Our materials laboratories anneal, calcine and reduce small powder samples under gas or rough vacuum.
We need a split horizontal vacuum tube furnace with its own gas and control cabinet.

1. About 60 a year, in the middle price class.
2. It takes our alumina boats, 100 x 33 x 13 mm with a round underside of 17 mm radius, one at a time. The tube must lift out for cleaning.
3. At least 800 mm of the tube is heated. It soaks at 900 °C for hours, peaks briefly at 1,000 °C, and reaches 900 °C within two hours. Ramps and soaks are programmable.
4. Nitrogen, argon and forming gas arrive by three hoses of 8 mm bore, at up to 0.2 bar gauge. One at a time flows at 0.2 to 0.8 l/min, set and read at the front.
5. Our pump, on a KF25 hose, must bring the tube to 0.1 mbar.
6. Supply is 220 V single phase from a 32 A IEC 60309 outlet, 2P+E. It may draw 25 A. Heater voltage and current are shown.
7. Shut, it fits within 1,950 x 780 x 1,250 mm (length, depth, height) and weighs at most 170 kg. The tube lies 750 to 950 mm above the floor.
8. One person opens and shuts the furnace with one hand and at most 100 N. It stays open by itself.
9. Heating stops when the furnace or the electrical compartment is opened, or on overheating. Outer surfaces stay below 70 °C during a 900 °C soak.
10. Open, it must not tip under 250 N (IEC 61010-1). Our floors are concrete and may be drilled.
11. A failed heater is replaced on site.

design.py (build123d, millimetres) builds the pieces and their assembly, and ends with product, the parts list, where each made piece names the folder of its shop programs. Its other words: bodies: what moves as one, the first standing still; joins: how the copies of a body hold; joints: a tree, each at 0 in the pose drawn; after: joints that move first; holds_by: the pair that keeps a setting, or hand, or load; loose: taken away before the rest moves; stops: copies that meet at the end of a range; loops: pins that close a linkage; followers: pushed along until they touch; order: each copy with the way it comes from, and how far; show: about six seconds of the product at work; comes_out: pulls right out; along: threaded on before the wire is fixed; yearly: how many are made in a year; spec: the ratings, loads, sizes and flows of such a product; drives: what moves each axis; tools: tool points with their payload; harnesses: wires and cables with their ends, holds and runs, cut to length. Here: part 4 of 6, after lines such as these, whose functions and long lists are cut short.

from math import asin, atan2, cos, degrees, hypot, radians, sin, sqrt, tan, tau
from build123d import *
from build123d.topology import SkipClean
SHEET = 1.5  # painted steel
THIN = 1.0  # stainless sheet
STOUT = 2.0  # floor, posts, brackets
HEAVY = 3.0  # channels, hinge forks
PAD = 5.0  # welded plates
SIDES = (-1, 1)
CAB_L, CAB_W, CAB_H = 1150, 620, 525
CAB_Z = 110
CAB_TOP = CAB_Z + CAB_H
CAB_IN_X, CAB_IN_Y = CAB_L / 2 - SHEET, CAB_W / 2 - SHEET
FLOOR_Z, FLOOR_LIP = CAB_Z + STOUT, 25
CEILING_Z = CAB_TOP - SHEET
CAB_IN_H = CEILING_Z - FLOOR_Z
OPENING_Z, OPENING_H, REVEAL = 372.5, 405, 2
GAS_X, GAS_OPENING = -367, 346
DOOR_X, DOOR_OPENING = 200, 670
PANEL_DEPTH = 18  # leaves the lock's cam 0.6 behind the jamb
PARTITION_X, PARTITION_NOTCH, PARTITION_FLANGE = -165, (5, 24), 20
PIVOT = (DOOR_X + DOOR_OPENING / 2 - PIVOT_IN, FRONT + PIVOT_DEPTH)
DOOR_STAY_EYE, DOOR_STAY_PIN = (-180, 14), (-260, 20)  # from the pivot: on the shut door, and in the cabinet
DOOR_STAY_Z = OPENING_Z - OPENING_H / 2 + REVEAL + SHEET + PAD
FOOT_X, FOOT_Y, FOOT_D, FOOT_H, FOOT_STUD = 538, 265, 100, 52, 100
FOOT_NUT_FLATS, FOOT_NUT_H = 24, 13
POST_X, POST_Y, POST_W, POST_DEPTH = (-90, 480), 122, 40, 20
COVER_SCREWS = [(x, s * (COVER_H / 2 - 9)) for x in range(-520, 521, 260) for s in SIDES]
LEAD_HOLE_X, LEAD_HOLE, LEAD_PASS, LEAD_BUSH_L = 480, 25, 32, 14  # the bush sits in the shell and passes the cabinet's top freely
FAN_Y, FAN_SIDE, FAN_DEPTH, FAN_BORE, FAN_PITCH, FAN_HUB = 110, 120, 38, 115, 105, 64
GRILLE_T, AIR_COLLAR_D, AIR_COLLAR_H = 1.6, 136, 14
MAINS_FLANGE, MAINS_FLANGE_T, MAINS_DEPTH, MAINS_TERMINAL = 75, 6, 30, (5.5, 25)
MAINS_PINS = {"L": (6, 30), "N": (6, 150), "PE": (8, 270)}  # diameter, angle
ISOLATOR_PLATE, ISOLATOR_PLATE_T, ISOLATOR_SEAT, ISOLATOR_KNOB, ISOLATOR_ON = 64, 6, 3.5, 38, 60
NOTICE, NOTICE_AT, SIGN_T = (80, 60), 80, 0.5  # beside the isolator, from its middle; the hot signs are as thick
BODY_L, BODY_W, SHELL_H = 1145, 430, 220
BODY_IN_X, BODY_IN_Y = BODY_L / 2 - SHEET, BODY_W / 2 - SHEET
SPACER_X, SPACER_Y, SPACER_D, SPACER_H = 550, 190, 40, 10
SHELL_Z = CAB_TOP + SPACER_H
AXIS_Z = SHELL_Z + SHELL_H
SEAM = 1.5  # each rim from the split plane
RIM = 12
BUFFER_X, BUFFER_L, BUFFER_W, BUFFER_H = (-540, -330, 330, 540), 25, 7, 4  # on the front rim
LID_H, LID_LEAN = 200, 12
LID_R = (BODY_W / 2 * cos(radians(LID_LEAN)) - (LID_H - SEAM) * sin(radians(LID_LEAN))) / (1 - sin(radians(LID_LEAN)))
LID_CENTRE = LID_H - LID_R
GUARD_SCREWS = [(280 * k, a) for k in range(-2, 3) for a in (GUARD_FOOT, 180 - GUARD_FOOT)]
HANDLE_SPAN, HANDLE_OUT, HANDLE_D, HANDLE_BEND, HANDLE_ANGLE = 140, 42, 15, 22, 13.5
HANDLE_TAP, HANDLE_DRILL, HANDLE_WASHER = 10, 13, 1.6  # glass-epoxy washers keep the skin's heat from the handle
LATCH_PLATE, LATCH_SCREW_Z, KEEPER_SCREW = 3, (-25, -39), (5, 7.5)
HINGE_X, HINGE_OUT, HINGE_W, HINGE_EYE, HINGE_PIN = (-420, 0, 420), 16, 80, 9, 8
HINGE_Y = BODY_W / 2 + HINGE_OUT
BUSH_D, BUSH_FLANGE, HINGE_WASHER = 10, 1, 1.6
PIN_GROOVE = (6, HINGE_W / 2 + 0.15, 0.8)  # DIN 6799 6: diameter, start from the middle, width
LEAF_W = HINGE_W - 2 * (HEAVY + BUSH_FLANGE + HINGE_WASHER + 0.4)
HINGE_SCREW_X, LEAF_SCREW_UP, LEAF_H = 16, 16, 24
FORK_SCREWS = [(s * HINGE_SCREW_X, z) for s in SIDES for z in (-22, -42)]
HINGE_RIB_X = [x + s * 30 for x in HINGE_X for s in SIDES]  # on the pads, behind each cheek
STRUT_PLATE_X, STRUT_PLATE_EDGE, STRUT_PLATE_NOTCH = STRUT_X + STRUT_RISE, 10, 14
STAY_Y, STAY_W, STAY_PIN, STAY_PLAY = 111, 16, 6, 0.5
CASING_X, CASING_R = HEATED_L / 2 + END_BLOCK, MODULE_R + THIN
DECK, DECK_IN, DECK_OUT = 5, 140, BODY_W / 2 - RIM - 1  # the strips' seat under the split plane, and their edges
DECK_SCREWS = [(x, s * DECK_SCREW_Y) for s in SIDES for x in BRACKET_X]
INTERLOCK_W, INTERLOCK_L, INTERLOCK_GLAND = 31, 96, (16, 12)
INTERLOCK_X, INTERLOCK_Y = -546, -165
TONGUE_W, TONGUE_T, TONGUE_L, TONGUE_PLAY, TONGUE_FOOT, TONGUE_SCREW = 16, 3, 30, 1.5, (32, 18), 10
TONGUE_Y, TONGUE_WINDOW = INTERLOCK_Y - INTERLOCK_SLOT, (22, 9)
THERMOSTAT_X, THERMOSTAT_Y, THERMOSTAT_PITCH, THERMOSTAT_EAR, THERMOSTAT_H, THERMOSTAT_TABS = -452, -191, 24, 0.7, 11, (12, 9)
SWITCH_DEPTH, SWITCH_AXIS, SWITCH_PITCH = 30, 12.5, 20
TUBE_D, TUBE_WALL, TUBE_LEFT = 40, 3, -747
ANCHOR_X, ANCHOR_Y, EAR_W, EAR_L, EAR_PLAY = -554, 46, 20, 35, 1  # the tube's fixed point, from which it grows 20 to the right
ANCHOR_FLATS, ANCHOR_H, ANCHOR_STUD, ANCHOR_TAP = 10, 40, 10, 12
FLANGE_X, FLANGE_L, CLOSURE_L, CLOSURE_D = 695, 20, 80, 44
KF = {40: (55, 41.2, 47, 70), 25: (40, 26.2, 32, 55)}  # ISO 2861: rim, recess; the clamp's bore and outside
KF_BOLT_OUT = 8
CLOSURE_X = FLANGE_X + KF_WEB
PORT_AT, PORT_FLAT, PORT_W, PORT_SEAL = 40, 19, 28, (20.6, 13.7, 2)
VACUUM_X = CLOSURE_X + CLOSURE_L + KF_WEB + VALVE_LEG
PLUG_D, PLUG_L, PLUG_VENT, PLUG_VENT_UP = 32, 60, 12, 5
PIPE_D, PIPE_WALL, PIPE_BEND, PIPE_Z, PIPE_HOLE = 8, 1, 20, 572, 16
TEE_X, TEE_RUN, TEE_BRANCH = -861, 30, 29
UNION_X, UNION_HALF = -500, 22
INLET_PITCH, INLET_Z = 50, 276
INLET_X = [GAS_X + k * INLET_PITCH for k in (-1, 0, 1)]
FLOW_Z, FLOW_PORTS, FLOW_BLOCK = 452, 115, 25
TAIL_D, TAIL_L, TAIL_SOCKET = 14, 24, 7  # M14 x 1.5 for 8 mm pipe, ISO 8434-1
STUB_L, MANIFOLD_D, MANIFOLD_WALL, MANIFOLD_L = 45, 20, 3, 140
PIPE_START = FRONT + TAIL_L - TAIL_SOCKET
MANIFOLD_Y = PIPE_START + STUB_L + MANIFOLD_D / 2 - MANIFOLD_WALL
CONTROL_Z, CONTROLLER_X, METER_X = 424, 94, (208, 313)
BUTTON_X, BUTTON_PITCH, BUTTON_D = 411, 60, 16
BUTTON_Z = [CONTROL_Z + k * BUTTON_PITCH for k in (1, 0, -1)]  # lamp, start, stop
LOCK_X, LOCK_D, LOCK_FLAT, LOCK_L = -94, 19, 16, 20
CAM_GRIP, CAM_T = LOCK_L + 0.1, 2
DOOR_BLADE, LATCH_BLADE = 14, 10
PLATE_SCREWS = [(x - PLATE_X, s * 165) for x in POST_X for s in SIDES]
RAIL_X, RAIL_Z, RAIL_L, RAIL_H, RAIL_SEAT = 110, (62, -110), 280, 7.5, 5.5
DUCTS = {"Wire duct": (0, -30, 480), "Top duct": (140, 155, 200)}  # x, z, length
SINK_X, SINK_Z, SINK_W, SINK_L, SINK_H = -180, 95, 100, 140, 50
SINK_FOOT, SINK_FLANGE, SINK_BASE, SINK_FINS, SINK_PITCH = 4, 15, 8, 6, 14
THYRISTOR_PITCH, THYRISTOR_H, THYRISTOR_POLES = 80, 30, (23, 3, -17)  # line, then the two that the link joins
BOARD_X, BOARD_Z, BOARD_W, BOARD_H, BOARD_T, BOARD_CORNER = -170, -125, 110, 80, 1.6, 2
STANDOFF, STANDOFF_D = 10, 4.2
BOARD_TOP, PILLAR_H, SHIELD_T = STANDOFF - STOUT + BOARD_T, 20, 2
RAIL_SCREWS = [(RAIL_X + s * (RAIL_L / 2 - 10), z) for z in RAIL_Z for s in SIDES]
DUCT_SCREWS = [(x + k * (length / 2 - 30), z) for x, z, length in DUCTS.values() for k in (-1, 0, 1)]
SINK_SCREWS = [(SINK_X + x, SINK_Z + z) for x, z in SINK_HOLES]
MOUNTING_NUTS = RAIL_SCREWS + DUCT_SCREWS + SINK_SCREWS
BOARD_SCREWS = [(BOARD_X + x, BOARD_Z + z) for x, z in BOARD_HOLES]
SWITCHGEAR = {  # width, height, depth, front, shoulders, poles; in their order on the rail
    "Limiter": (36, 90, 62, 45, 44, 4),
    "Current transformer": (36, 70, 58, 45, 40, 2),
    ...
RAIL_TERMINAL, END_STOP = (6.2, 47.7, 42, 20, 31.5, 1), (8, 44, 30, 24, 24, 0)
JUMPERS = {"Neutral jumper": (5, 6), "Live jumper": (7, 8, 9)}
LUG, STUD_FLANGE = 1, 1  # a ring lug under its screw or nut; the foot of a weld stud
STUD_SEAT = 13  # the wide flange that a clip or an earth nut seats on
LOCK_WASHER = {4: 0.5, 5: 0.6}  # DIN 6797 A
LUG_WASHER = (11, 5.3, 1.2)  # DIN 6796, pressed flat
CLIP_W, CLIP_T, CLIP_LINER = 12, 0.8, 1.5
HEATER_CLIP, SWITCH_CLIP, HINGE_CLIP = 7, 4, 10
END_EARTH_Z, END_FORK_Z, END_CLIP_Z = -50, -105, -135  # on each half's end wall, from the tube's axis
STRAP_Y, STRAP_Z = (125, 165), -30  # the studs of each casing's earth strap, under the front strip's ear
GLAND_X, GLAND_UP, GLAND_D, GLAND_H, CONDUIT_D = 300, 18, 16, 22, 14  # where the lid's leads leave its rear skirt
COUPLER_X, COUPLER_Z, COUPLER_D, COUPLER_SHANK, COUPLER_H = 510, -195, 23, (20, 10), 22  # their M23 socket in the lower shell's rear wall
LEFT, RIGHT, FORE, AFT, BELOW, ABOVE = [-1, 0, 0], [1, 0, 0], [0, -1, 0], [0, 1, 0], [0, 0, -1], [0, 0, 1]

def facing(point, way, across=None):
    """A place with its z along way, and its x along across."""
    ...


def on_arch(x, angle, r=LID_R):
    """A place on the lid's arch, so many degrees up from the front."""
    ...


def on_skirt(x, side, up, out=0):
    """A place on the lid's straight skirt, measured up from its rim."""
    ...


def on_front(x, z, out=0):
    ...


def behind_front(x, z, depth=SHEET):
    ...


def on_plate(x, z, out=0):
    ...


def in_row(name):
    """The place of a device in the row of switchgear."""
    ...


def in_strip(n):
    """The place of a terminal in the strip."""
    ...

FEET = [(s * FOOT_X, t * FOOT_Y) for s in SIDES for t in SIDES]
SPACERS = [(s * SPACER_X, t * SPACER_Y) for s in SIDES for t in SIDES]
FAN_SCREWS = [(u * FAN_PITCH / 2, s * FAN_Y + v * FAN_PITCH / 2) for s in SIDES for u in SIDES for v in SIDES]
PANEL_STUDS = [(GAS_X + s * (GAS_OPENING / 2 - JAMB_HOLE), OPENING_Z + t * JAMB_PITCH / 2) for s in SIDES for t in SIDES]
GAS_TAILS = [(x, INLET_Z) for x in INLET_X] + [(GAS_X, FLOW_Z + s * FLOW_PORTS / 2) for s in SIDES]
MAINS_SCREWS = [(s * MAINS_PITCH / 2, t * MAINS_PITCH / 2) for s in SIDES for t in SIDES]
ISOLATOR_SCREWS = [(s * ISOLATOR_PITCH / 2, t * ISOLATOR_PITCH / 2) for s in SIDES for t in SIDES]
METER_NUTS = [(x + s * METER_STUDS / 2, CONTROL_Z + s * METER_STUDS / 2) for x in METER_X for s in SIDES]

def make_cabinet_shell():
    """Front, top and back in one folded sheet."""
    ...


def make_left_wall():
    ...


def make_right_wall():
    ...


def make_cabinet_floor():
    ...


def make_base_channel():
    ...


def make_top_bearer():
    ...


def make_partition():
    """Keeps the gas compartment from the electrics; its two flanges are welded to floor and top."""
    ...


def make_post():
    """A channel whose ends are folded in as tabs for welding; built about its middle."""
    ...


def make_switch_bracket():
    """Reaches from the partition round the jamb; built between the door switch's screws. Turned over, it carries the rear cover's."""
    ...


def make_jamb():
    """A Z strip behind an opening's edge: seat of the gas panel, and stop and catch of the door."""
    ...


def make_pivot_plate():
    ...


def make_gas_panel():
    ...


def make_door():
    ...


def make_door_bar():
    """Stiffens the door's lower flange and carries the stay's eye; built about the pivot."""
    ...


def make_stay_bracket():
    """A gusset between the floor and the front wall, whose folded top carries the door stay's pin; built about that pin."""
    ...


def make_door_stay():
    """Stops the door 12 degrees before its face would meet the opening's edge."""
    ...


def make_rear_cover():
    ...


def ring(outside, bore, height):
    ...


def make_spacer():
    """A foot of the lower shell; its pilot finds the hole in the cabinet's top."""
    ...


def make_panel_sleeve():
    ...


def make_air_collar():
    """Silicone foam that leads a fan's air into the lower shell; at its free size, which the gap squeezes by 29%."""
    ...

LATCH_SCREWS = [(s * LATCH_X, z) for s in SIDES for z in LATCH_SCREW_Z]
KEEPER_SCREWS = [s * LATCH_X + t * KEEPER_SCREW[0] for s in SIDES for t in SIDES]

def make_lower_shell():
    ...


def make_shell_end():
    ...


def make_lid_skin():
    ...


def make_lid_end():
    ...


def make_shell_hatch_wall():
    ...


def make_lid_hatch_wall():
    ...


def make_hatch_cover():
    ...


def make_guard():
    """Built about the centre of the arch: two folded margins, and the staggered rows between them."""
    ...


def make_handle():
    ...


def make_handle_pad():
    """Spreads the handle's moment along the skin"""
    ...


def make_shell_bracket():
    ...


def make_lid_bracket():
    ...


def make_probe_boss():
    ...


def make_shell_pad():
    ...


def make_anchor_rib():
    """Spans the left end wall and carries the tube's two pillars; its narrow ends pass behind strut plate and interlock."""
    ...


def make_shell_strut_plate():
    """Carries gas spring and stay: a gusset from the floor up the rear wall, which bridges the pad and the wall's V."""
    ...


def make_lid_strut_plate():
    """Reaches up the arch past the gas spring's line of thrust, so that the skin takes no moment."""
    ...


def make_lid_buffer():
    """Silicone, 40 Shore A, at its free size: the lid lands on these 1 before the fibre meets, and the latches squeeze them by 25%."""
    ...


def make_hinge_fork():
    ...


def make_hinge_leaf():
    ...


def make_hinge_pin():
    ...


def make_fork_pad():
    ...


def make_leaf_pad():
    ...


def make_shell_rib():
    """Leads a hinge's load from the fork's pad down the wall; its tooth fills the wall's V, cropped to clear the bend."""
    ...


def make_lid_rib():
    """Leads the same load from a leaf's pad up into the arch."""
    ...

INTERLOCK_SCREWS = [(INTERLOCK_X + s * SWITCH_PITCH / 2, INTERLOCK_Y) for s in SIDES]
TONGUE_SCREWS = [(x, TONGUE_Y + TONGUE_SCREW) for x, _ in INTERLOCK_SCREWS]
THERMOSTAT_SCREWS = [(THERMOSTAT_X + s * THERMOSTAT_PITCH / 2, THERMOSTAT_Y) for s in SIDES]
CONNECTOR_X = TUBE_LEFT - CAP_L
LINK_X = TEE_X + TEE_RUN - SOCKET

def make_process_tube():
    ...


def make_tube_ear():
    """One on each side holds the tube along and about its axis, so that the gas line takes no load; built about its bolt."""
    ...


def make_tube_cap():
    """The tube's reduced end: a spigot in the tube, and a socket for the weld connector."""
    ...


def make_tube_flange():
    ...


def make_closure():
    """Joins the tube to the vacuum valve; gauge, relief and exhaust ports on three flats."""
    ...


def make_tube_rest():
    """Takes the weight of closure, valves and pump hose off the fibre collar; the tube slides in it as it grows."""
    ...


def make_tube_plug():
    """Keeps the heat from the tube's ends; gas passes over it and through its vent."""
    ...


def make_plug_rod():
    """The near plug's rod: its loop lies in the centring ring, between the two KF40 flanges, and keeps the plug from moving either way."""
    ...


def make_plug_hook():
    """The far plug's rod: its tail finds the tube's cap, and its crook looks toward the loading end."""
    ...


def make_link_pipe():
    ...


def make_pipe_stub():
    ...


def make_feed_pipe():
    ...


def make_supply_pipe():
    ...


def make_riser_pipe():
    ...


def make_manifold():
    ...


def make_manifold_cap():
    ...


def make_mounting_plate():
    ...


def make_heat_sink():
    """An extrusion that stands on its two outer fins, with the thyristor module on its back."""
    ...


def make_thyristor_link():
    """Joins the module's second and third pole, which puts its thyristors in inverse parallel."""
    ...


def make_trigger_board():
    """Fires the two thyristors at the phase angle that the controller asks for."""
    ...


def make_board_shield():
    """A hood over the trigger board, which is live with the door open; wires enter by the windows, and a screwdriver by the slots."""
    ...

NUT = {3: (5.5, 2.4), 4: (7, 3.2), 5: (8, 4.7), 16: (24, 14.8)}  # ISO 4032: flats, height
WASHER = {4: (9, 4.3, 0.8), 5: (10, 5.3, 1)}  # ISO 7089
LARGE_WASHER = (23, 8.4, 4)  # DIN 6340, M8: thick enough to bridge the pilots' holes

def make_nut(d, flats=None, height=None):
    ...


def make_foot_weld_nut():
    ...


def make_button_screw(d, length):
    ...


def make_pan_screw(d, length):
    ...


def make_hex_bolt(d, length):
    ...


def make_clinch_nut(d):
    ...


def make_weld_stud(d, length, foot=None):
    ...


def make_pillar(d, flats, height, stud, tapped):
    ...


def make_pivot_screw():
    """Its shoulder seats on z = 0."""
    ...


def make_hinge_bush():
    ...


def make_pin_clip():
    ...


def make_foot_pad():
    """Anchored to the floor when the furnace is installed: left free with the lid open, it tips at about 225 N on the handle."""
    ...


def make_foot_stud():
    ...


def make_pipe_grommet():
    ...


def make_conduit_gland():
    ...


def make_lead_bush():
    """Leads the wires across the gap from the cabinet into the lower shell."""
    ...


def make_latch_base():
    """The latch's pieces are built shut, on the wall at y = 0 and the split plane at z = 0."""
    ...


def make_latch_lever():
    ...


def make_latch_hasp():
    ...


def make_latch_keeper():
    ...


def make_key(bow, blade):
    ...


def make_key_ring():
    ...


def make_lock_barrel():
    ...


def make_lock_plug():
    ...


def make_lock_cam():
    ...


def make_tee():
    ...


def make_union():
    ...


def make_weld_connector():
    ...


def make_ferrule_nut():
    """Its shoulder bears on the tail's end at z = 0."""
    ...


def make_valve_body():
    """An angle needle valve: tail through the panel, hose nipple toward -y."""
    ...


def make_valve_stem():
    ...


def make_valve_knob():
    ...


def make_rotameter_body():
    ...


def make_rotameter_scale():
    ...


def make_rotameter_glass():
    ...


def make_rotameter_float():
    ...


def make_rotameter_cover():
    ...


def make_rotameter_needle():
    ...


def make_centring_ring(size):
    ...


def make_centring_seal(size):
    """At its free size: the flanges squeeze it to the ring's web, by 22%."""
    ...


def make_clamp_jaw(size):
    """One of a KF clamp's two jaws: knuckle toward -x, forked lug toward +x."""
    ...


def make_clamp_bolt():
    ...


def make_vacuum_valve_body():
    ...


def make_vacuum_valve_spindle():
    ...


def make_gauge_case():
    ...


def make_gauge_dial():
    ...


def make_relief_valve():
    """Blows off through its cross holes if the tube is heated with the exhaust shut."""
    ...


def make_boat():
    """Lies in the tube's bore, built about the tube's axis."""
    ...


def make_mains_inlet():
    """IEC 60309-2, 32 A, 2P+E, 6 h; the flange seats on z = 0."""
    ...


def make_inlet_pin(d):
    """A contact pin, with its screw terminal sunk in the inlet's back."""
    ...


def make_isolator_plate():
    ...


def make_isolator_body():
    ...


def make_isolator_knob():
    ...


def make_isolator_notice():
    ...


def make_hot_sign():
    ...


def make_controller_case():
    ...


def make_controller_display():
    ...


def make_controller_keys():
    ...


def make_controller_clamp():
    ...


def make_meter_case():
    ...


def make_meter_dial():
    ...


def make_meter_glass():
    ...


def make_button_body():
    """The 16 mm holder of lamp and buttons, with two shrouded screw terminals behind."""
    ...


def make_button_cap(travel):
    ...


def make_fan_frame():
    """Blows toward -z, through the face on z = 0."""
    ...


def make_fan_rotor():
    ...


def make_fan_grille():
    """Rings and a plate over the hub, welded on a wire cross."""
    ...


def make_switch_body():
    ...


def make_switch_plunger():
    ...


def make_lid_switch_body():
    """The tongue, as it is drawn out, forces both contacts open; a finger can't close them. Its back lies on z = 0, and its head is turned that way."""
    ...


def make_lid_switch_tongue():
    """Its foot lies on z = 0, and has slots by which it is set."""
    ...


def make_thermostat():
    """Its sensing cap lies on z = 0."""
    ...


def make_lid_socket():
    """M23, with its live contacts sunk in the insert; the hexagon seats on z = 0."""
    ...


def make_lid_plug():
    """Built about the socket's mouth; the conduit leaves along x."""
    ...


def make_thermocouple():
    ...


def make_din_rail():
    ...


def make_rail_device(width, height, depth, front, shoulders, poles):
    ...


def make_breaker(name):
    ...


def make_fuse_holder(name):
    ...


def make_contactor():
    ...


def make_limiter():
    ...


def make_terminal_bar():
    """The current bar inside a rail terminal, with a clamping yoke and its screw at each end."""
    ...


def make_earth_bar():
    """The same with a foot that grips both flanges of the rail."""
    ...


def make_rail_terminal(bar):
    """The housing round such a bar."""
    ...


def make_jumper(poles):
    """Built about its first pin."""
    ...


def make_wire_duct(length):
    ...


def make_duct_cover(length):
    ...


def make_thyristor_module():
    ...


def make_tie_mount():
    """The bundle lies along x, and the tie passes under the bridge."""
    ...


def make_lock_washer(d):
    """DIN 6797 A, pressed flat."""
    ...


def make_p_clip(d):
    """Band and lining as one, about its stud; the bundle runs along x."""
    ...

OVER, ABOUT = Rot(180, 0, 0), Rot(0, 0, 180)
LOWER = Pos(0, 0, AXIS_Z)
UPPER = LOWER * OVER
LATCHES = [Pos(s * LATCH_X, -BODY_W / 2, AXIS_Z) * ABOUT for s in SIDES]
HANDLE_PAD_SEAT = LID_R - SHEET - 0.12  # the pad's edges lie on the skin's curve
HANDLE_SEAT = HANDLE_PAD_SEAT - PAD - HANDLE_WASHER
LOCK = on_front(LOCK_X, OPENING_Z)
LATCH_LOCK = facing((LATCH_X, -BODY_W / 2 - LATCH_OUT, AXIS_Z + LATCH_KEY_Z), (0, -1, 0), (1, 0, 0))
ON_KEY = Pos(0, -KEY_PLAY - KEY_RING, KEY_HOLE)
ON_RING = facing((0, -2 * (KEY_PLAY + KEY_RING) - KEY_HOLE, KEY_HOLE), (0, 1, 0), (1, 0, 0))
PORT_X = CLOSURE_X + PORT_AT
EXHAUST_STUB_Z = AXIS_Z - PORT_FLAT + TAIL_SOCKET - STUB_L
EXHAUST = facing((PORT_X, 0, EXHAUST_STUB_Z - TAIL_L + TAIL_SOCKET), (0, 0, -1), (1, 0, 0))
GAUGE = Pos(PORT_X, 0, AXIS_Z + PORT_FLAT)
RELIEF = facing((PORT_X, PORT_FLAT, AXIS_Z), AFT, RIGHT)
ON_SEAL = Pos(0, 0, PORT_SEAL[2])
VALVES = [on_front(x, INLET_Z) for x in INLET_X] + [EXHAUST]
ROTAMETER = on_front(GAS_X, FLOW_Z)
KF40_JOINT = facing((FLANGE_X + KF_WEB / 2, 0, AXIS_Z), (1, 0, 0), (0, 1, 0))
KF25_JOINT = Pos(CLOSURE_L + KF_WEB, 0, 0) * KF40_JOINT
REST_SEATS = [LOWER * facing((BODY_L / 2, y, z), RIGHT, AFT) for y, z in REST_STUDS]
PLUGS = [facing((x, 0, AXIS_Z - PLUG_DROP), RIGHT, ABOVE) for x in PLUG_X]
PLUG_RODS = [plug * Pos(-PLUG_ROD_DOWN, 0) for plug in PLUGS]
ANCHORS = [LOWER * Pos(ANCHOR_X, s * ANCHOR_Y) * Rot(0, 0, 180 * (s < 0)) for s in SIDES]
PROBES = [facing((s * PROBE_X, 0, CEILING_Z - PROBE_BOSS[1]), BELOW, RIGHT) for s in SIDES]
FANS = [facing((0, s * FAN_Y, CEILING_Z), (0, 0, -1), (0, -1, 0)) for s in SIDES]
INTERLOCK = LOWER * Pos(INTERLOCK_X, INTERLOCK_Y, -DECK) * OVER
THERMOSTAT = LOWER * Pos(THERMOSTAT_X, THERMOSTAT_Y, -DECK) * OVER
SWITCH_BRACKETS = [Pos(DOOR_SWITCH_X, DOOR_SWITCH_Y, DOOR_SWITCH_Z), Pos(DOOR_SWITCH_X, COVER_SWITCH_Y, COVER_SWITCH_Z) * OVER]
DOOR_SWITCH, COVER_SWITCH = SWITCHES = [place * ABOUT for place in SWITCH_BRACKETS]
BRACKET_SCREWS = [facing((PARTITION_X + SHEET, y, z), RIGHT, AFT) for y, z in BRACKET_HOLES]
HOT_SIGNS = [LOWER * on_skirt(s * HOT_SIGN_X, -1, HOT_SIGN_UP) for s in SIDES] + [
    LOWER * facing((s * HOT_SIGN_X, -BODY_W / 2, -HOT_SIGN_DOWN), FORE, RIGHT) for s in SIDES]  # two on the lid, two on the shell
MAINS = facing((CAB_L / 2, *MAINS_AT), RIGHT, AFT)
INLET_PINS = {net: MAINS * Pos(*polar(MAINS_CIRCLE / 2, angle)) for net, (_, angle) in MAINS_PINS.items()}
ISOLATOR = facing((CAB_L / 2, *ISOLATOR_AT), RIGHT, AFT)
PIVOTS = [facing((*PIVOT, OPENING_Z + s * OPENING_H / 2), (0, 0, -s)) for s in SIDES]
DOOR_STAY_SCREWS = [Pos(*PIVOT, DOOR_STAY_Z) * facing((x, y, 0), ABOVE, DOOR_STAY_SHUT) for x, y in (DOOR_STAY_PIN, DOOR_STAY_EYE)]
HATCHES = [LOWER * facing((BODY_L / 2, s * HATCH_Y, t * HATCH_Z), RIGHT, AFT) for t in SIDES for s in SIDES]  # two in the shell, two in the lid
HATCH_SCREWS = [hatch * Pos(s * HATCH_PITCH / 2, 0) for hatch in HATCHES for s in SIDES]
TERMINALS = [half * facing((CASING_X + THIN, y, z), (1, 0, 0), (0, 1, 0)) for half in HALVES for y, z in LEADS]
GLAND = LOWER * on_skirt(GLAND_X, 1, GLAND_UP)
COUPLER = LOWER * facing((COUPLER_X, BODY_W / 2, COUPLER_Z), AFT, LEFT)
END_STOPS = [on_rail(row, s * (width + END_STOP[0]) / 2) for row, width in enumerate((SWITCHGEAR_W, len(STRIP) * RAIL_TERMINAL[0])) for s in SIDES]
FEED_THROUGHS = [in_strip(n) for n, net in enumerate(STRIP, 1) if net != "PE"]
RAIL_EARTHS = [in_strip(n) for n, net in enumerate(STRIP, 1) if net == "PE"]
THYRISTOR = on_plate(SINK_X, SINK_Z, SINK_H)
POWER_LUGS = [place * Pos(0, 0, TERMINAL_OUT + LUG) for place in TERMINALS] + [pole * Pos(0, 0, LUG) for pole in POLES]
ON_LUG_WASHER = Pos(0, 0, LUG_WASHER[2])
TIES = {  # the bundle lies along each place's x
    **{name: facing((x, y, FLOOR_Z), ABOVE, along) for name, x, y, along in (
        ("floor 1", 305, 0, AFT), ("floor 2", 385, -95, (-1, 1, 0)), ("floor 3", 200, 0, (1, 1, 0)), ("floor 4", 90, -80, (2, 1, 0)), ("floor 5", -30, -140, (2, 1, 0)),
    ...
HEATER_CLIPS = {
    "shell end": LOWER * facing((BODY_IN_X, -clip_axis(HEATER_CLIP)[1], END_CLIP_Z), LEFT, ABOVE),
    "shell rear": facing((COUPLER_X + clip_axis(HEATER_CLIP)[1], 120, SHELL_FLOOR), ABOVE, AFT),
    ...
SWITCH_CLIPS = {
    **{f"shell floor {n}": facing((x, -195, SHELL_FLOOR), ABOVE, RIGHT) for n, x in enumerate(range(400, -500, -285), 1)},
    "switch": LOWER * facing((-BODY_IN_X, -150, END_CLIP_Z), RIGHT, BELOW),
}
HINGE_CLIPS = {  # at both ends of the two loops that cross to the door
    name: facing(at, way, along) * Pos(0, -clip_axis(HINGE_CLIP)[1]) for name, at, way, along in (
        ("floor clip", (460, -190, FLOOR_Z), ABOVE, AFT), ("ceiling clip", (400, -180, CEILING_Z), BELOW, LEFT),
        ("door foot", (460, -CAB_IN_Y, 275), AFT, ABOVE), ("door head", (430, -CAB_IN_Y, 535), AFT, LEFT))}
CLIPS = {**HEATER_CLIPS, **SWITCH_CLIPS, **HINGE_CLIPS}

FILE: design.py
EARTHS = [  # the piece that each stud is welded to; the wire leaves along the place's x. From the fifth on, a strap joins each pair
    ("Cabinet floor-1", facing((360, 20, FLOOR_Z), ABOVE, AFT)),
    ("Door-1", facing((500, -CAB_IN_Y, 380), AFT, BELOW)),
    ("Shell hatch wall-1", LOWER * facing((BODY_IN_X, 0, END_EARTH_Z), LEFT, BELOW)),
    ("Lid hatch wall-1", UPPER * facing((BODY_IN_X, 0, END_EARTH_Z), LEFT, BELOW)),
    ("Process tube-1", LOWER * facing((FLANGE_X - 45, 0, -TUBE_D / 2), BELOW, AFT)),
    ("Shell hatch wall-1", LOWER * facing((BODY_L / 2, 40, -110), RIGHT, AFT)),
    ("Terminal end-1", LOWER * facing((CASING_X + THIN, -STRAP_Y[0], STRAP_Z), RIGHT, BELOW)),
    ("Shell hatch wall-1", LOWER * facing((BODY_IN_X, -STRAP_Y[1], STRAP_Z), LEFT, BELOW)),
    ("Terminal end-2", UPPER * facing((CASING_X + THIN, STRAP_Y[0], STRAP_Z), RIGHT, BELOW)),
    ("Lid hatch wall-1", UPPER * facing((BODY_IN_X, STRAP_Y[1], STRAP_Z), LEFT, BELOW)),
    ("Rear cover-1", facing((490, CAB_W / 2, 260), FORE, BELOW)),
    ("Cabinet floor-1", facing((330, 220, FLOOR_Z), ABOVE, RIGHT)),
]
EARTHED, EARTH_STUDS = zip(*EARTHS)
EARTH_LUG = STUD_FLANGE + NUT[5][1]

if __name__ == "__main__":
    def copies(piece, places):
        return [place * piece for place in places]

    assembly = Compound(children=[
        Pos(0, 0, CAB_Z) * make_cabinet_shell(),  # Cabinet shell-1
        Pos(0, 0, CAB_Z) * make_cabinet_floor(),  # Cabinet floor-1
        Pos(-CAB_L / 2, 0, CAB_Z) * make_left_wall(),  # Left wall-1
        Pos(CAB_IN_X, 0, CAB_Z) * make_right_wall(),  # Right wall-1
        Pos(PARTITION_X, 0, FLOOR_Z) * make_partition(),  # Partition-1
        *copies(make_base_channel(), [Pos(s * FOOT_X, 0, FLOOR_Z) for s in SIDES]),  # Base channel
        *copies(make_top_bearer(), [Pos(s * SPACER_X, 0, CEILING_Z) * OVER for s in SIDES]),  # Top bearer
        *copies(make_post(), [Pos(x, POST_Y, FLOOR_Z + CAB_IN_H / 2) for x in POST_X]),  # Post
        *copies(make_jamb(), [Pos(x, -CAB_IN_Y, OPENING_Z) * Rot(0, a, 0) for x, a in ((GAS_X - GAS_OPENING / 2, 0), (GAS_X + GAS_OPENING / 2, 180), (DOOR_X - DOOR_OPENING / 2, 0))]),  # Jamb
        *copies(make_pivot_plate(), [Pos(*PIVOT, OPENING_Z + s * (OPENING_H + PAD) / 2) for s in SIDES]),  # Pivot plate
        Pos(*PIVOT, DOOR_STAY_Z) * Pos(*DOOR_STAY_PIN) * make_stay_bracket(),  # Stay bracket-1
        *copies(make_foot_weld_nut(), [Pos(x, y, CAB_Z - FOOT_NUT_H) for x, y in FEET]),  # Foot weld nut
        *copies(make_nut(16), [Pos(x, y, CAB_Z - FOOT_NUT_H - NUT[16][1]) for x, y in FEET]),  # Foot lock nut
        *copies(make_foot_stud(), [Pos(x, y) for x, y in FEET]),  # Foot stud
        *copies(make_foot_pad(), [Pos(x, y) * Rot(0, 0, 50) for x, y in FEET]),  # Foot pad
        facing((0, CAB_W / 2 + SHEET, OPENING_Z), (0, -1, 0), (1, 0, 0)) * make_rear_cover(),  # Rear cover-1
        *copies(make_clinch_nut(4), [facing((x, CAB_IN_Y, OPENING_Z + z), (0, -1, 0)) for x, z in COVER_SCREWS]),  # Cover nut
        *copies(make_button_screw(4, 6), [facing((x, CAB_W / 2 + SHEET, OPENING_Z + z), (0, 1, 0)) for x, z in COVER_SCREWS]),  # Cover screw
        MAINS * make_mains_inlet(),  # Mains inlet-1
        *copies(make_inlet_pin(MAINS_PINS["L"][0]), [INLET_PINS["L"], INLET_PINS["N"]]),  # Inlet pin
        INLET_PINS["PE"] * make_inlet_pin(MAINS_PINS["PE"][0]),  # Inlet earth pin-1
        *copies(make_clinch_nut(4), [MAINS * Pos(x, y, -SHEET) * OVER for x, y in MAINS_SCREWS]),  # Wall nut
        *copies(make_pan_screw(4, 12), [MAINS * Pos(x, y, MAINS_FLANGE_T) for x, y in MAINS_SCREWS]),  # Wall screw
        ISOLATOR * make_isolator_body(),  # Isolator body-1
        ISOLATOR * make_isolator_plate(),  # Isolator plate-1
        ISOLATOR * make_isolator_knob(),  # Isolator knob-1
        *copies(make_pan_screw(4, 16), [ISOLATOR * Pos(x, y, ISOLATOR_SEAT) for x, y in ISOLATOR_SCREWS]),  # Isolator screw
        ISOLATOR * Pos(NOTICE_AT, 0) * make_isolator_notice(),  # Isolator notice-1
        *copies(make_hot_sign(), HOT_SIGNS),  # Hot sign
        *copies(make_switch_bracket(), SWITCH_BRACKETS),  # Switch bracket
        *copies(make_clinch_nut(4), [place * Pos(0, 0, -SHEET) * OVER for place in BRACKET_SCREWS]),  # Bracket nut
        *copies(ring(*WASHER[4]), [place * Pos(0, 0, STOUT) for place in BRACKET_SCREWS]),  # Bracket washer
        *copies(make_pan_screw(4, 8), [place * Pos(0, 0, STOUT + WASHER[4][2]) for place in BRACKET_SCREWS]),  # Bracket screw
        *copies(make_switch_body(), SWITCHES),  # Door switch body
        *copies(make_switch_plunger(), SWITCHES),  # Door switch plunger
        *copies(make_pan_screw(4, 35), [place * Pos(s * SWITCH_PITCH / 2, 0, SWITCH_DEPTH) for place in SWITCHES for s in SIDES]),  # Switch screw
        *copies(make_clinch_nut(4), [place * Pos(s * SWITCH_PITCH / 2, 0, -STOUT) * OVER for place in SWITCHES for s in SIDES]),  # Arm nut
        facing((-CAB_L / 2, 0, PIPE_Z), (-1, 0, 0)) * make_pipe_grommet(),  # Pipe grommet-1
        Pos(LEAD_HOLE_X, 0, SHELL_Z + SHEET) * make_lead_bush(),  # Lead bush-1
        *copies(make_fan_frame(), FANS),  # Fan frame
        *copies(make_fan_rotor(), FANS),  # Fan rotor
        *copies(make_fan_grille(), [fan * Pos(0, 0, FAN_DEPTH) for fan in FANS]),  # Fan grille
        *copies(make_clinch_nut(4), [Pos(x, y, CAB_TOP) for x, y in FAN_SCREWS]),  # Fan nut
        *copies(make_lock_washer(4), [facing((x, y, CEILING_Z - FAN_DEPTH - GRILLE_T), BELOW) for x, y in FAN_SCREWS]),  # Fan washer
        *copies(make_pan_screw(4, 45), [facing((x, y, CEILING_Z - FAN_DEPTH - GRILLE_T - LOCK_WASHER[4]), BELOW) for x, y in FAN_SCREWS]),  # Fan screw
        *copies(make_air_collar(), [Pos(0, s * FAN_Y, CAB_TOP + (SPACER_H - AIR_COLLAR_H) / 2) for s in SIDES]),  # Air collar
        *copies(make_spacer(), [Pos(x, y, CAB_TOP) for x, y in SPACERS]),  # Spacer
        *copies(ring(*LARGE_WASHER), [facing((x, y, CEILING_Z - HEAVY), BELOW) for x, y in SPACERS]),  # Shell washer
        *copies(make_hex_bolt(8, 30), [facing((x, y, CEILING_Z - HEAVY - LARGE_WASHER[2]), BELOW) for x, y in SPACERS]),  # Shell bolt

        on_front(DOOR_X, OPENING_Z) * make_door(),  # Door-1
        Pos(*PIVOT, DOOR_STAY_Z) * make_door_bar(),  # Door bar-1
        DOOR_STAY_SCREWS[1] * Pos(0, 0, STAY_PLAY) * make_door_stay(),  # Door stay-1
        PIVOTS[0] * ring(12, 6.4, REVEAL),  # Pivot washer-1
        *copies(make_pivot_screw(), PIVOTS),  # Pivot screw
        LOCK * make_lock_barrel(),  # Lock barrel-1
        LOCK * make_lock_plug(),  # Lock plug-1
        LOCK * make_lock_cam(),  # Lock cam-1
        behind_front(LOCK_X, OPENING_Z, CAM_GRIP + CAM_T) * make_pan_screw(5, 6),  # Cam screw-1
        behind_front(LOCK_X, OPENING_Z) * make_nut(LOCK_D, 22, 4),  # Lock nut-1
        *copies(make_key(22, DOOR_BLADE), [LOCK, LOCK * ON_RING]),  # Door key
        *copies(make_key_ring(), [LOCK * ON_KEY, LATCH_LOCK * ON_KEY]),  # Key ring
        on_front(CONTROLLER_X, CONTROL_Z) * make_controller_case(),  # Controller case-1
        on_front(CONTROLLER_X, CONTROL_Z) * make_controller_display(),  # Controller display-1
        on_front(CONTROLLER_X, CONTROL_Z) * make_controller_keys(),  # Controller keys-1

        on_front(CONTROLLER_X, CONTROL_Z) * make_controller_clamp(),  # Controller clamp-1
        *copies(make_meter_case(), [on_front(x, CONTROL_Z) for x in METER_X]),  # Meter case
        *copies(make_meter_dial(), [on_front(x, CONTROL_Z) for x in METER_X]),  # Meter dial
        *copies(make_meter_glass(), [on_front(x, CONTROL_Z) for x in METER_X]),  # Meter glass
        *copies(make_nut(3), [behind_front(x, z) for x, z in METER_NUTS]),  # Meter nut
        on_front(BUTTON_X, BUTTON_Z[0]) * make_button_body(),  # Lamp body-1
        on_front(BUTTON_X, BUTTON_Z[0]) * make_button_cap(0),  # Lamp lens-1
        *copies(make_button_body(), [on_front(BUTTON_X, z) for z in BUTTON_Z[1:]]),  # Button body
        on_front(BUTTON_X, BUTTON_Z[1]) * make_button_cap(2),  # Start button-1
        on_front(BUTTON_X, BUTTON_Z[2]) * make_button_cap(2),  # Stop button-1
        *copies(make_nut(BUTTON_D, 19, 4), [behind_front(BUTTON_X, z) for z in BUTTON_Z]),  # Button nut

        on_plate(0, 0) * make_mounting_plate(),  # Mounting plate-1
        *copies(make_clinch_nut(6), [on_plate(x, z, -2 * STOUT) * OVER for x, z in PLATE_SCREWS]),  # Plate nut
        *copies(make_button_screw(6, 10), [on_plate(x, z) for x, z in PLATE_SCREWS]),  # Plate screw
        *copies(make_clinch_nut(4), [on_plate(x, z, -STOUT) * OVER for x, z in MOUNTING_NUTS]),  # Mounting nut
        *copies(make_din_rail(), [on_plate(RAIL_X, z) for z in RAIL_Z]),  # DIN rail
        *copies(make_pan_screw(4, 6), [on_plate(x, z, THIN) for x, z in RAIL_SCREWS]),  # Rail screw
        in_row("Main breaker") * make_breaker("Main breaker"),  # Main breaker-1
        in_row("Control breaker") * make_breaker("Control breaker"),  # Control breaker-1
        in_row("Contactor") * make_contactor(),  # Contactor-1
        in_row("Limiter") * make_limiter(),  # Limiter-1
        in_row("Fuse holder") * make_fuse_holder("Fuse holder"),  # Fuse holder-1
        in_row("Meter fuse") * make_fuse_holder("Meter fuse"),  # Meter fuse-1
        in_row("Current transformer") * make_rail_device(*SWITCHGEAR["Current transformer"]),  # Current transformer-1
        *copies(make_rail_terminal(make_terminal_bar()), FEED_THROUGHS),  # Rail terminal
        *copies(make_terminal_bar(), FEED_THROUGHS),  # Terminal bar
        *copies(make_rail_terminal(make_earth_bar()), RAIL_EARTHS),  # Earth terminal
        *copies(make_earth_bar(), RAIL_EARTHS),  # Earth bar
        in_strip(JUMPERS["Neutral jumper"][0]) * make_jumper(2),  # Neutral jumper-1
        in_strip(JUMPERS["Live jumper"][0]) * make_jumper(3),  # Live jumper-1
        *copies(make_rail_device(*END_STOP), END_STOPS),  # End stop
        on_plate(*DUCTS["Wire duct"][:2]) * make_wire_duct(DUCTS["Wire duct"][2]),  # Wire duct-1
        on_plate(*DUCTS["Wire duct"][:2]) * make_duct_cover(DUCTS["Wire duct"][2]),  # Duct cover-1
        on_plate(*DUCTS["Top duct"][:2]) * make_wire_duct(DUCTS["Top duct"][2]),  # Top duct-1
        on_plate(*DUCTS["Top duct"][:2]) * make_duct_cover(DUCTS["Top duct"][2]),  # Top duct cover-1
        *copies(make_pan_screw(4, 8), [on_plate(x, z, 2) for x, z in DUCT_SCREWS]),  # Duct screw
        on_plate(SINK_X, SINK_Z) * make_heat_sink(),  # Heat sink-1
        *copies(make_pan_screw(4, 10), [on_plate(x, z, SINK_FOOT) for x, z in SINK_SCREWS]),  # Sink screw
        THYRISTOR * make_thyristor_module(),  # Thyristor module-1
        THYRISTOR * Pos(0, 0, THYRISTOR_H) * make_thyristor_link(),  # Thyristor link-1
        *copies(make_pan_screw(5, 10), [place * ON_LUG_WASHER for place in POWER_LUGS[len(TERMINALS):]]),  # Pole screw
        *copies(ring(*LUG_WASHER), POWER_LUGS),  # Lug washer
        *copies(make_pan_screw(5, 16), [on_plate(SINK_X, SINK_Z + s * THYRISTOR_PITCH / 2, SINK_H + 6) for s in SIDES]),  # Thyristor screw
        on_plate(BOARD_X, BOARD_Z, STANDOFF - STOUT) * make_trigger_board(),  # Trigger board-1
        *copies(ring(STANDOFF_D, 3, STANDOFF), [on_plate(x, z, -STOUT) for x, z in BOARD_SCREWS]),  # Standoff
        *copies(make_pillar(3, NUT[3][0], PILLAR_H, 6, 7), [on_plate(x, z, BOARD_TOP) for x, z in BOARD_SCREWS]),  # Shield pillar
        on_plate(BOARD_X, BOARD_Z, BOARD_TOP + PILLAR_H) * make_board_shield(),  # Board shield-1
        *copies(make_pan_screw(3, 8), [on_plate(x, z, BOARD_TOP + PILLAR_H + SHIELD_T) for x, z in BOARD_SCREWS]),  # Board screw
        *copies(make_tie_mount(), TIES.values()),  # Tie mount
        *copies(make_weld_stud(5, 10, STUD_SEAT), CLIPS.values()),  # Clip stud
        *copies(make_p_clip(HEATER_CLIP), [place * Pos(0, 0, STUD_FLANGE) for place in HEATER_CLIPS.values()]),  # Heater clip
        *copies(make_p_clip(SWITCH_CLIP), [place * Pos(0, 0, STUD_FLANGE) for place in SWITCH_CLIPS.values()]),  # Switch clip
        *copies(make_p_clip(HINGE_CLIP), [place * Pos(0, 0, STUD_FLANGE) for place in HINGE_CLIPS.values()]),  # Hinge clip
        *copies(make_nut(5), [place * Pos(0, 0, STUD_FLANGE + 2 * CLIP_T) for place in CLIPS.values()]),  # Clip nut
        *copies(make_weld_stud(5, 16, STUD_SEAT), EARTH_STUDS),  # Earth stud
        *copies(make_nut(5), [place * Pos(0, 0, z) for place in EARTH_STUDS for z in (STUD_FLANGE, EARTH_LUG + LUG + LOCK_WASHER[5])]),  # Earth nut
        *copies(make_lock_washer(5), [place * Pos(0, 0, EARTH_LUG + LUG) for place in EARTH_STUDS]),  # Lock washer

        on_front(GAS_X, OPENING_Z) * make_gas_panel(),  # Gas panel-1
        *copies(make_weld_stud(4, 25), [behind_front(x, z) for x, z in PANEL_STUDS]),  # Panel stud
        *copies(make_panel_sleeve(), [behind_front(x, z) for x, z in PANEL_STUDS]),  # Panel sleeve
        *copies(make_nut(4), [behind_front(x, z, PANEL_DEPTH + SHEET) for x, z in PANEL_STUDS]),  # Panel nut
        *copies(make_valve_body(), VALVES),  # Valve body
        *copies(make_valve_stem(), VALVES),  # Valve stem
        *copies(make_valve_knob(), VALVES),  # Valve knob
        ROTAMETER * make_rotameter_body(),  # Rotameter body-1
        ROTAMETER * make_rotameter_scale(),  # Rotameter scale-1
        ROTAMETER * make_rotameter_glass(),  # Rotameter glass-1
        ROTAMETER * make_rotameter_float(),  # Rotameter float-1
        ROTAMETER * make_rotameter_cover(),  # Rotameter cover-1
        on_front(GAS_X, FLOW_Z - FLOW_PORTS / 2) * make_rotameter_needle(),  # Rotameter needle-1
        *copies(make_nut(TAIL_D, 19, 5), [behind_front(x, z) for x, z in GAS_TAILS]),  # Bulkhead nut
        *copies(make_ferrule_nut(), [behind_front(x, z, TAIL_L) for x, z in GAS_TAILS] + [EXHAUST * Pos(0, 0, -TAIL_L) * OVER]),  # Ferrule nut
        Pos(GAS_X, MANIFOLD_Y, INLET_Z) * make_manifold(),  # Manifold-1
        *copies(make_manifold_cap(), [facing((GAS_X + s * MANIFOLD_L / 2, MANIFOLD_Y, INLET_Z), (s, 0, 0)) for s in SIDES]),  # Manifold cap
        *copies(make_pipe_stub(), [facing((x, PIPE_START, INLET_Z), (0, 1, 0)) for x in INLET_X] + [Pos(PORT_X, 0, EXHAUST_STUB_Z)]),  # Pipe stub
        Pos(GAS_X, MANIFOLD_Y, INLET_Z) * make_riser_pipe(),  # Riser pipe-1
        Pos(GAS_X, 0, PIPE_Z) * make_supply_pipe(),  # Supply pipe-1
        facing((UNION_X, 0, PIPE_Z), (1, 0, 0)) * make_union(),  # Union-1
        Pos(TEE_X, 0, PIPE_Z) * make_feed_pipe(),  # Feed pipe-1
        Pos(TEE_X, 0, AXIS_Z) * make_tee(),  # Tee-1
        facing((LINK_X, 0, AXIS_Z), (1, 0, 0)) * make_link_pipe(),  # Link pipe-1
        facing((CONNECTOR_X, 0, AXIS_Z), (-1, 0, 0), (0, 1, 0)) * make_weld_connector(),  # Weld connector-1
        facing((TUBE_LEFT, 0, AXIS_Z), (-1, 0, 0)) * make_tube_cap(),  # Tube cap-1
        facing((TUBE_LEFT, 0, AXIS_Z), (1, 0, 0)) * make_process_tube(),  # Process tube-1
        *copies(make_tube_ear(), ANCHORS),  # Tube ear
        *copies(make_hex_bolt(6, 12), ANCHORS),  # Anchor bolt
        *copies(make_pillar(6, ANCHOR_FLATS, ANCHOR_H, ANCHOR_STUD, ANCHOR_TAP), [place * Pos(0, 0, -HEAVY - ANCHOR_H) for place in ANCHORS]),  # Anchor pillar
        LOWER * Pos(ANCHOR_X, 0, -HEAVY - ANCHOR_H) * make_anchor_rib(),  # Anchor rib-1
        facing((FLANGE_X, 0, AXIS_Z), (-1, 0, 0)) * make_tube_flange(),  # Tube flange-1
        facing((CLOSURE_X, 0, AXIS_Z), (1, 0, 0), (0, 0, 1)) * make_closure(),  # Closure-1
        KF40_JOINT * make_centring_ring(40),  # KF40 ring-1
        KF40_JOINT * make_centring_seal(40),  # KF40 seal-1
        *copies(make_clamp_jaw(40), [KF40_JOINT, KF40_JOINT * OVER]),  # KF40 jaw
        KF40_JOINT * Pos(KF[40][3] / 2 + KF_BOLT_OUT, 0) * make_clamp_bolt(),  # KF40 bolt-1
        KF25_JOINT * make_centring_ring(25),  # KF25 ring-1
        KF25_JOINT * make_centring_seal(25),  # KF25 seal-1
        *copies(make_clamp_jaw(25), [KF25_JOINT, KF25_JOINT * OVER]),  # KF25 jaw
        KF25_JOINT * Pos(KF[25][3] / 2 + KF_BOLT_OUT, 0) * make_clamp_bolt(),  # KF25 bolt-1
        Pos(VACUUM_X, 0, AXIS_Z) * make_vacuum_valve_body(),  # Vacuum valve body-1
        Pos(VACUUM_X, 0, AXIS_Z) * make_vacuum_valve_spindle(),  # Vacuum valve spindle-1
        *copies(ring(*PORT_SEAL), [GAUGE, RELIEF]),  # Gauge washer
        GAUGE * ON_SEAL * make_gauge_case(),  # Gauge case-1
        GAUGE * ON_SEAL * make_gauge_dial(),  # Gauge dial-1
        RELIEF * ON_SEAL * make_relief_valve(),  # Relief valve-1
        *copies(make_tube_plug(), PLUGS),  # Tube plug
        PLUG_RODS[0] * make_plug_hook(),  # Plug hook-1
        PLUG_RODS[1] * make_plug_rod(),  # Plug rod-1
        *copies(make_nut(4), [rod * Pos(0, 0, z) for rod in PLUG_RODS for z in (PLUG_L, -NUT[4][1])]),  # Plug nut
        LOWER * make_boat(),  # Sample boat-1
        Pos(BODY_L / 2 + STUD_FLANGE, 0, AXIS_Z) * make_tube_rest(),  # Tube rest-1
        *copies(make_weld_stud(5, 12, STUD_SEAT), REST_SEATS),  # Rest stud
        *copies(ring(*WASHER[5]), [place * Pos(0, 0, STUD_FLANGE + HEAVY) for place in REST_SEATS]),  # Rest washer
        *copies(make_nut(5), [place * Pos(0, 0, STUD_FLANGE + HEAVY + WASHER[5][2]) for place in REST_SEATS]),  # Rest nut

        LOWER * make_lower_shell(),  # Lower shell-1
        Pos((SHEET - BODY_L) / 2, 0, AXIS_Z) * make_shell_end(),  # Shell end-1
        Pos((BODY_L - SHEET) / 2, 0, AXIS_Z) * make_shell_hatch_wall(),  # Shell hatch wall-1
        *copies(make_shell_bracket(), [LOWER * Pos(x, y, -DECK - THIN) * Rot(0, 0, 180 * (y < 0)) for x, y in DECK_SCREWS]),  # Shell bracket
        *copies(make_lid_buffer(), [LOWER * Pos(x, RIM - (BODY_W + BUFFER_W) / 2, -SEAM) for x in BUFFER_X]),  # Lid buffer
        *copies(make_shell_strut_plate(), [Pos(s * (STRUT_PLATE_X + PAD / 2), 0, AXIS_Z) for s in SIDES]),  # Shell strut plate
        *copies(make_fork_pad(), [facing((x, BODY_IN_Y - PAD, AXIS_Z), (0, -1, 0), (1, 0, 0)) for x in HINGE_X]),  # Fork pad
        *copies(make_shell_rib(), [Pos(x, 0, AXIS_Z) for x in HINGE_RIB_X]),  # Shell rib
        *copies(make_probe_boss(), [place * OVER for place in PROBES]),  # Probe boss
        *copies(make_shell_pad(), [Pos(x, y, SHELL_Z + SHEET) for x, y in SPACERS]),  # Shell pad
        *copies(make_thermocouple(), PROBES),  # Thermocouple
        INTERLOCK * make_lid_switch_body(),  # Lid switch body-1
        *copies(make_pan_screw(4, 35), [LOWER * Pos(x, y, -DECK - INTERLOCK_W) * OVER for x, y in INTERLOCK_SCREWS]),  # Interlock screw
        *copies(make_clinch_nut(4), [LOWER * Pos(x, y, SHEET - DECK) for x, y in INTERLOCK_SCREWS]),  # Switch nut
        LOWER * Pos(INTERLOCK_X, TONGUE_Y, DECK - SHEET) * make_lid_switch_tongue(),  # Lid switch tongue-1
        *copies(make_button_screw(4, 8), [LOWER * Pos(x, y, DECK - SHEET - TONGUE_T) * OVER for x, y in TONGUE_SCREWS]),  # Tongue screw
        *copies(make_clinch_nut(4), [LOWER * Pos(x, y, DECK) for x, y in TONGUE_SCREWS]),  # Tongue nut
        THERMOSTAT * make_thermostat(),  # Jacket thermostat-1
        *copies(make_pan_screw(3, 5), [LOWER * Pos(x, y, -DECK - THERMOSTAT_EAR) * OVER for x, y in THERMOSTAT_SCREWS]),  # Thermostat screw
        *copies(make_clinch_nut(3), [LOWER * Pos(x, y, SHEET - DECK) for x, y in THERMOSTAT_SCREWS]),  # Thermostat nut
        COUPLER * make_lid_socket(),  # Lid socket-1
        COUPLER * Pos(0, 0, -SHEET) * OVER * make_nut(COUPLER_SHANK[0], 24, 3),  # Socket nut-1
        COUPLER * Pos(0, 0, COUPLER_H) * make_lid_plug(),  # Lid plug-1
        GLAND * make_conduit_gland(),  # Conduit gland-1
        GLAND * Pos(0, 0, -SHEET) * OVER * make_nut(GLAND_D, 19, 3),  # Gland nut-1
        *copies(make_latch_base(), LATCHES),  # Latch base
        *copies(make_latch_lever(), LATCHES),  # Latch lever
        *copies(make_latch_hasp(), LATCHES),  # Latch hasp
        *copies(make_latch_keeper(), LATCHES),  # Latch keeper
        *copies(make_key(15, LATCH_BLADE), [LATCH_LOCK, LATCH_LOCK * ON_RING]),  # Latch key
        *copies(make_button_screw(4, 8), [facing((x, -BODY_W / 2 - LATCH_PLATE, AXIS_Z + z), FORE) for x, z in LATCH_SCREWS]),  # Latch screw
        *copies(make_clinch_nut(4), [facing((x, -BODY_IN_Y, AXIS_Z + z), AFT) for x, z in LATCH_SCREWS]),  # Latch nut
        *copies(make_pan_screw(3, 5), [LOWER * on_skirt(x, -1, KEEPER_SCREW[1], -SHEET) * OVER for x in KEEPER_SCREWS]),  # Keeper screw

        LOWER * make_lid_skin(),  # Lid skin-1
        Pos((SHEET - BODY_L) / 2, 0, AXIS_Z) * make_lid_end(),  # Lid end-1
        Pos((BODY_L - SHEET) / 2, 0, AXIS_Z) * make_lid_hatch_wall(),  # Lid hatch wall-1
        *copies(make_hatch_cover(), HATCHES),  # Hatch cover
        *copies(make_clinch_nut(4), [place * Pos(0, 0, -SHEET) * OVER for place in HATCH_SCREWS]),  # Hatch nut
        *copies(make_lock_washer(4), [place * Pos(0, 0, SHEET) for place in HATCH_SCREWS]),  # Hatch washer
        *copies(make_pan_screw(4, 8), [place * Pos(0, 0, SHEET + LOCK_WASHER[4]) for place in HATCH_SCREWS]),  # Hatch screw
        *copies(make_lid_bracket(), [UPPER * Pos(x, y, -DECK - THIN) * Rot(0, 0, 180 * (y < 0)) for x, y in DECK_SCREWS]),  # Lid bracket
        *copies(make_lid_strut_plate(), [Pos(s * (STRUT_PLATE_X + PAD / 2), 0, AXIS_Z) for s in SIDES]),  # Lid strut plate
        *copies(make_leaf_pad(), [LOWER * on_skirt(x, 1, LEAF_SCREW_UP, -SHEET) for x in HINGE_X]),  # Leaf pad
        *copies(make_lid_rib(), [Pos(x, 0, AXIS_Z) for x in HINGE_RIB_X]),  # Lid rib
        Pos(0, 0, AXIS_Z + LID_CENTRE) * make_guard(),  # Guard-1
        *copies(make_pan_screw(3, 5), [LOWER * on_arch(x, angle, LID_R + THIN) for x, angle in GUARD_SCREWS]),  # Guard screw
        *copies(make_clinch_nut(3), [LOWER * on_arch(x, angle, LID_R - SHEET) * OVER for x, angle in GUARD_SCREWS]),  # Guard nut
        LOWER * on_arch(0, HANDLE_ANGLE, HANDLE_PAD_SEAT) * make_handle_pad(),  # Handle pad-1
        LOWER * on_arch(0, HANDLE_ANGLE) * make_handle(),  # Handle-1
        *copies(ring(HANDLE_D, 6.4, HANDLE_WASHER), [LOWER * on_arch(s * HANDLE_SPAN / 2, HANDLE_ANGLE, r) for r in (LID_R, HANDLE_SEAT) for s in SIDES]),  # Handle washer
        *copies(make_button_screw(6, 16), [LOWER * on_arch(s * HANDLE_SPAN / 2, HANDLE_ANGLE, HANDLE_SEAT) * OVER for s in SIDES]),  # Handle screw
        *copies(make_hinge_fork(), [Pos(x, HINGE_Y, AXIS_Z) for x in HINGE_X]),  # Hinge fork
        *copies(make_hinge_leaf(), [Pos(x, HINGE_Y, AXIS_Z) * Rot(LID_LEAN, 0, 0) for x in HINGE_X]),  # Hinge leaf
        *copies(make_hinge_bush(), [facing((x + s * LEAF_W / 2, HINGE_Y, AXIS_Z), (s, 0, 0)) for s in SIDES for x in HINGE_X]),  # Hinge bush
        *copies(ring(16, 8.4, HINGE_WASHER), [facing((x + s * (HINGE_W / 2 - HEAVY), HINGE_Y, AXIS_Z), (-s, 0, 0)) for s in SIDES for x in HINGE_X]),  # Hinge washer
        *copies(make_hinge_pin(), [facing((x, HINGE_Y, AXIS_Z), (1, 0, 0)) for x in HINGE_X]),  # Hinge pin
        *copies(make_pin_clip(), [facing((x + s * (PIN_GROOVE[1] + 0.05), HINGE_Y, AXIS_Z), (s, 0, 0), (0, -1, 0)) for s in SIDES for x in HINGE_X]),  # Pin clip
        *copies(make_button_screw(5, 10), [facing((x + u, BODY_W / 2 + HEAVY, AXIS_Z + z), (0, 1, 0)) for x in HINGE_X for u, z in FORK_SCREWS]),  # Fork screw
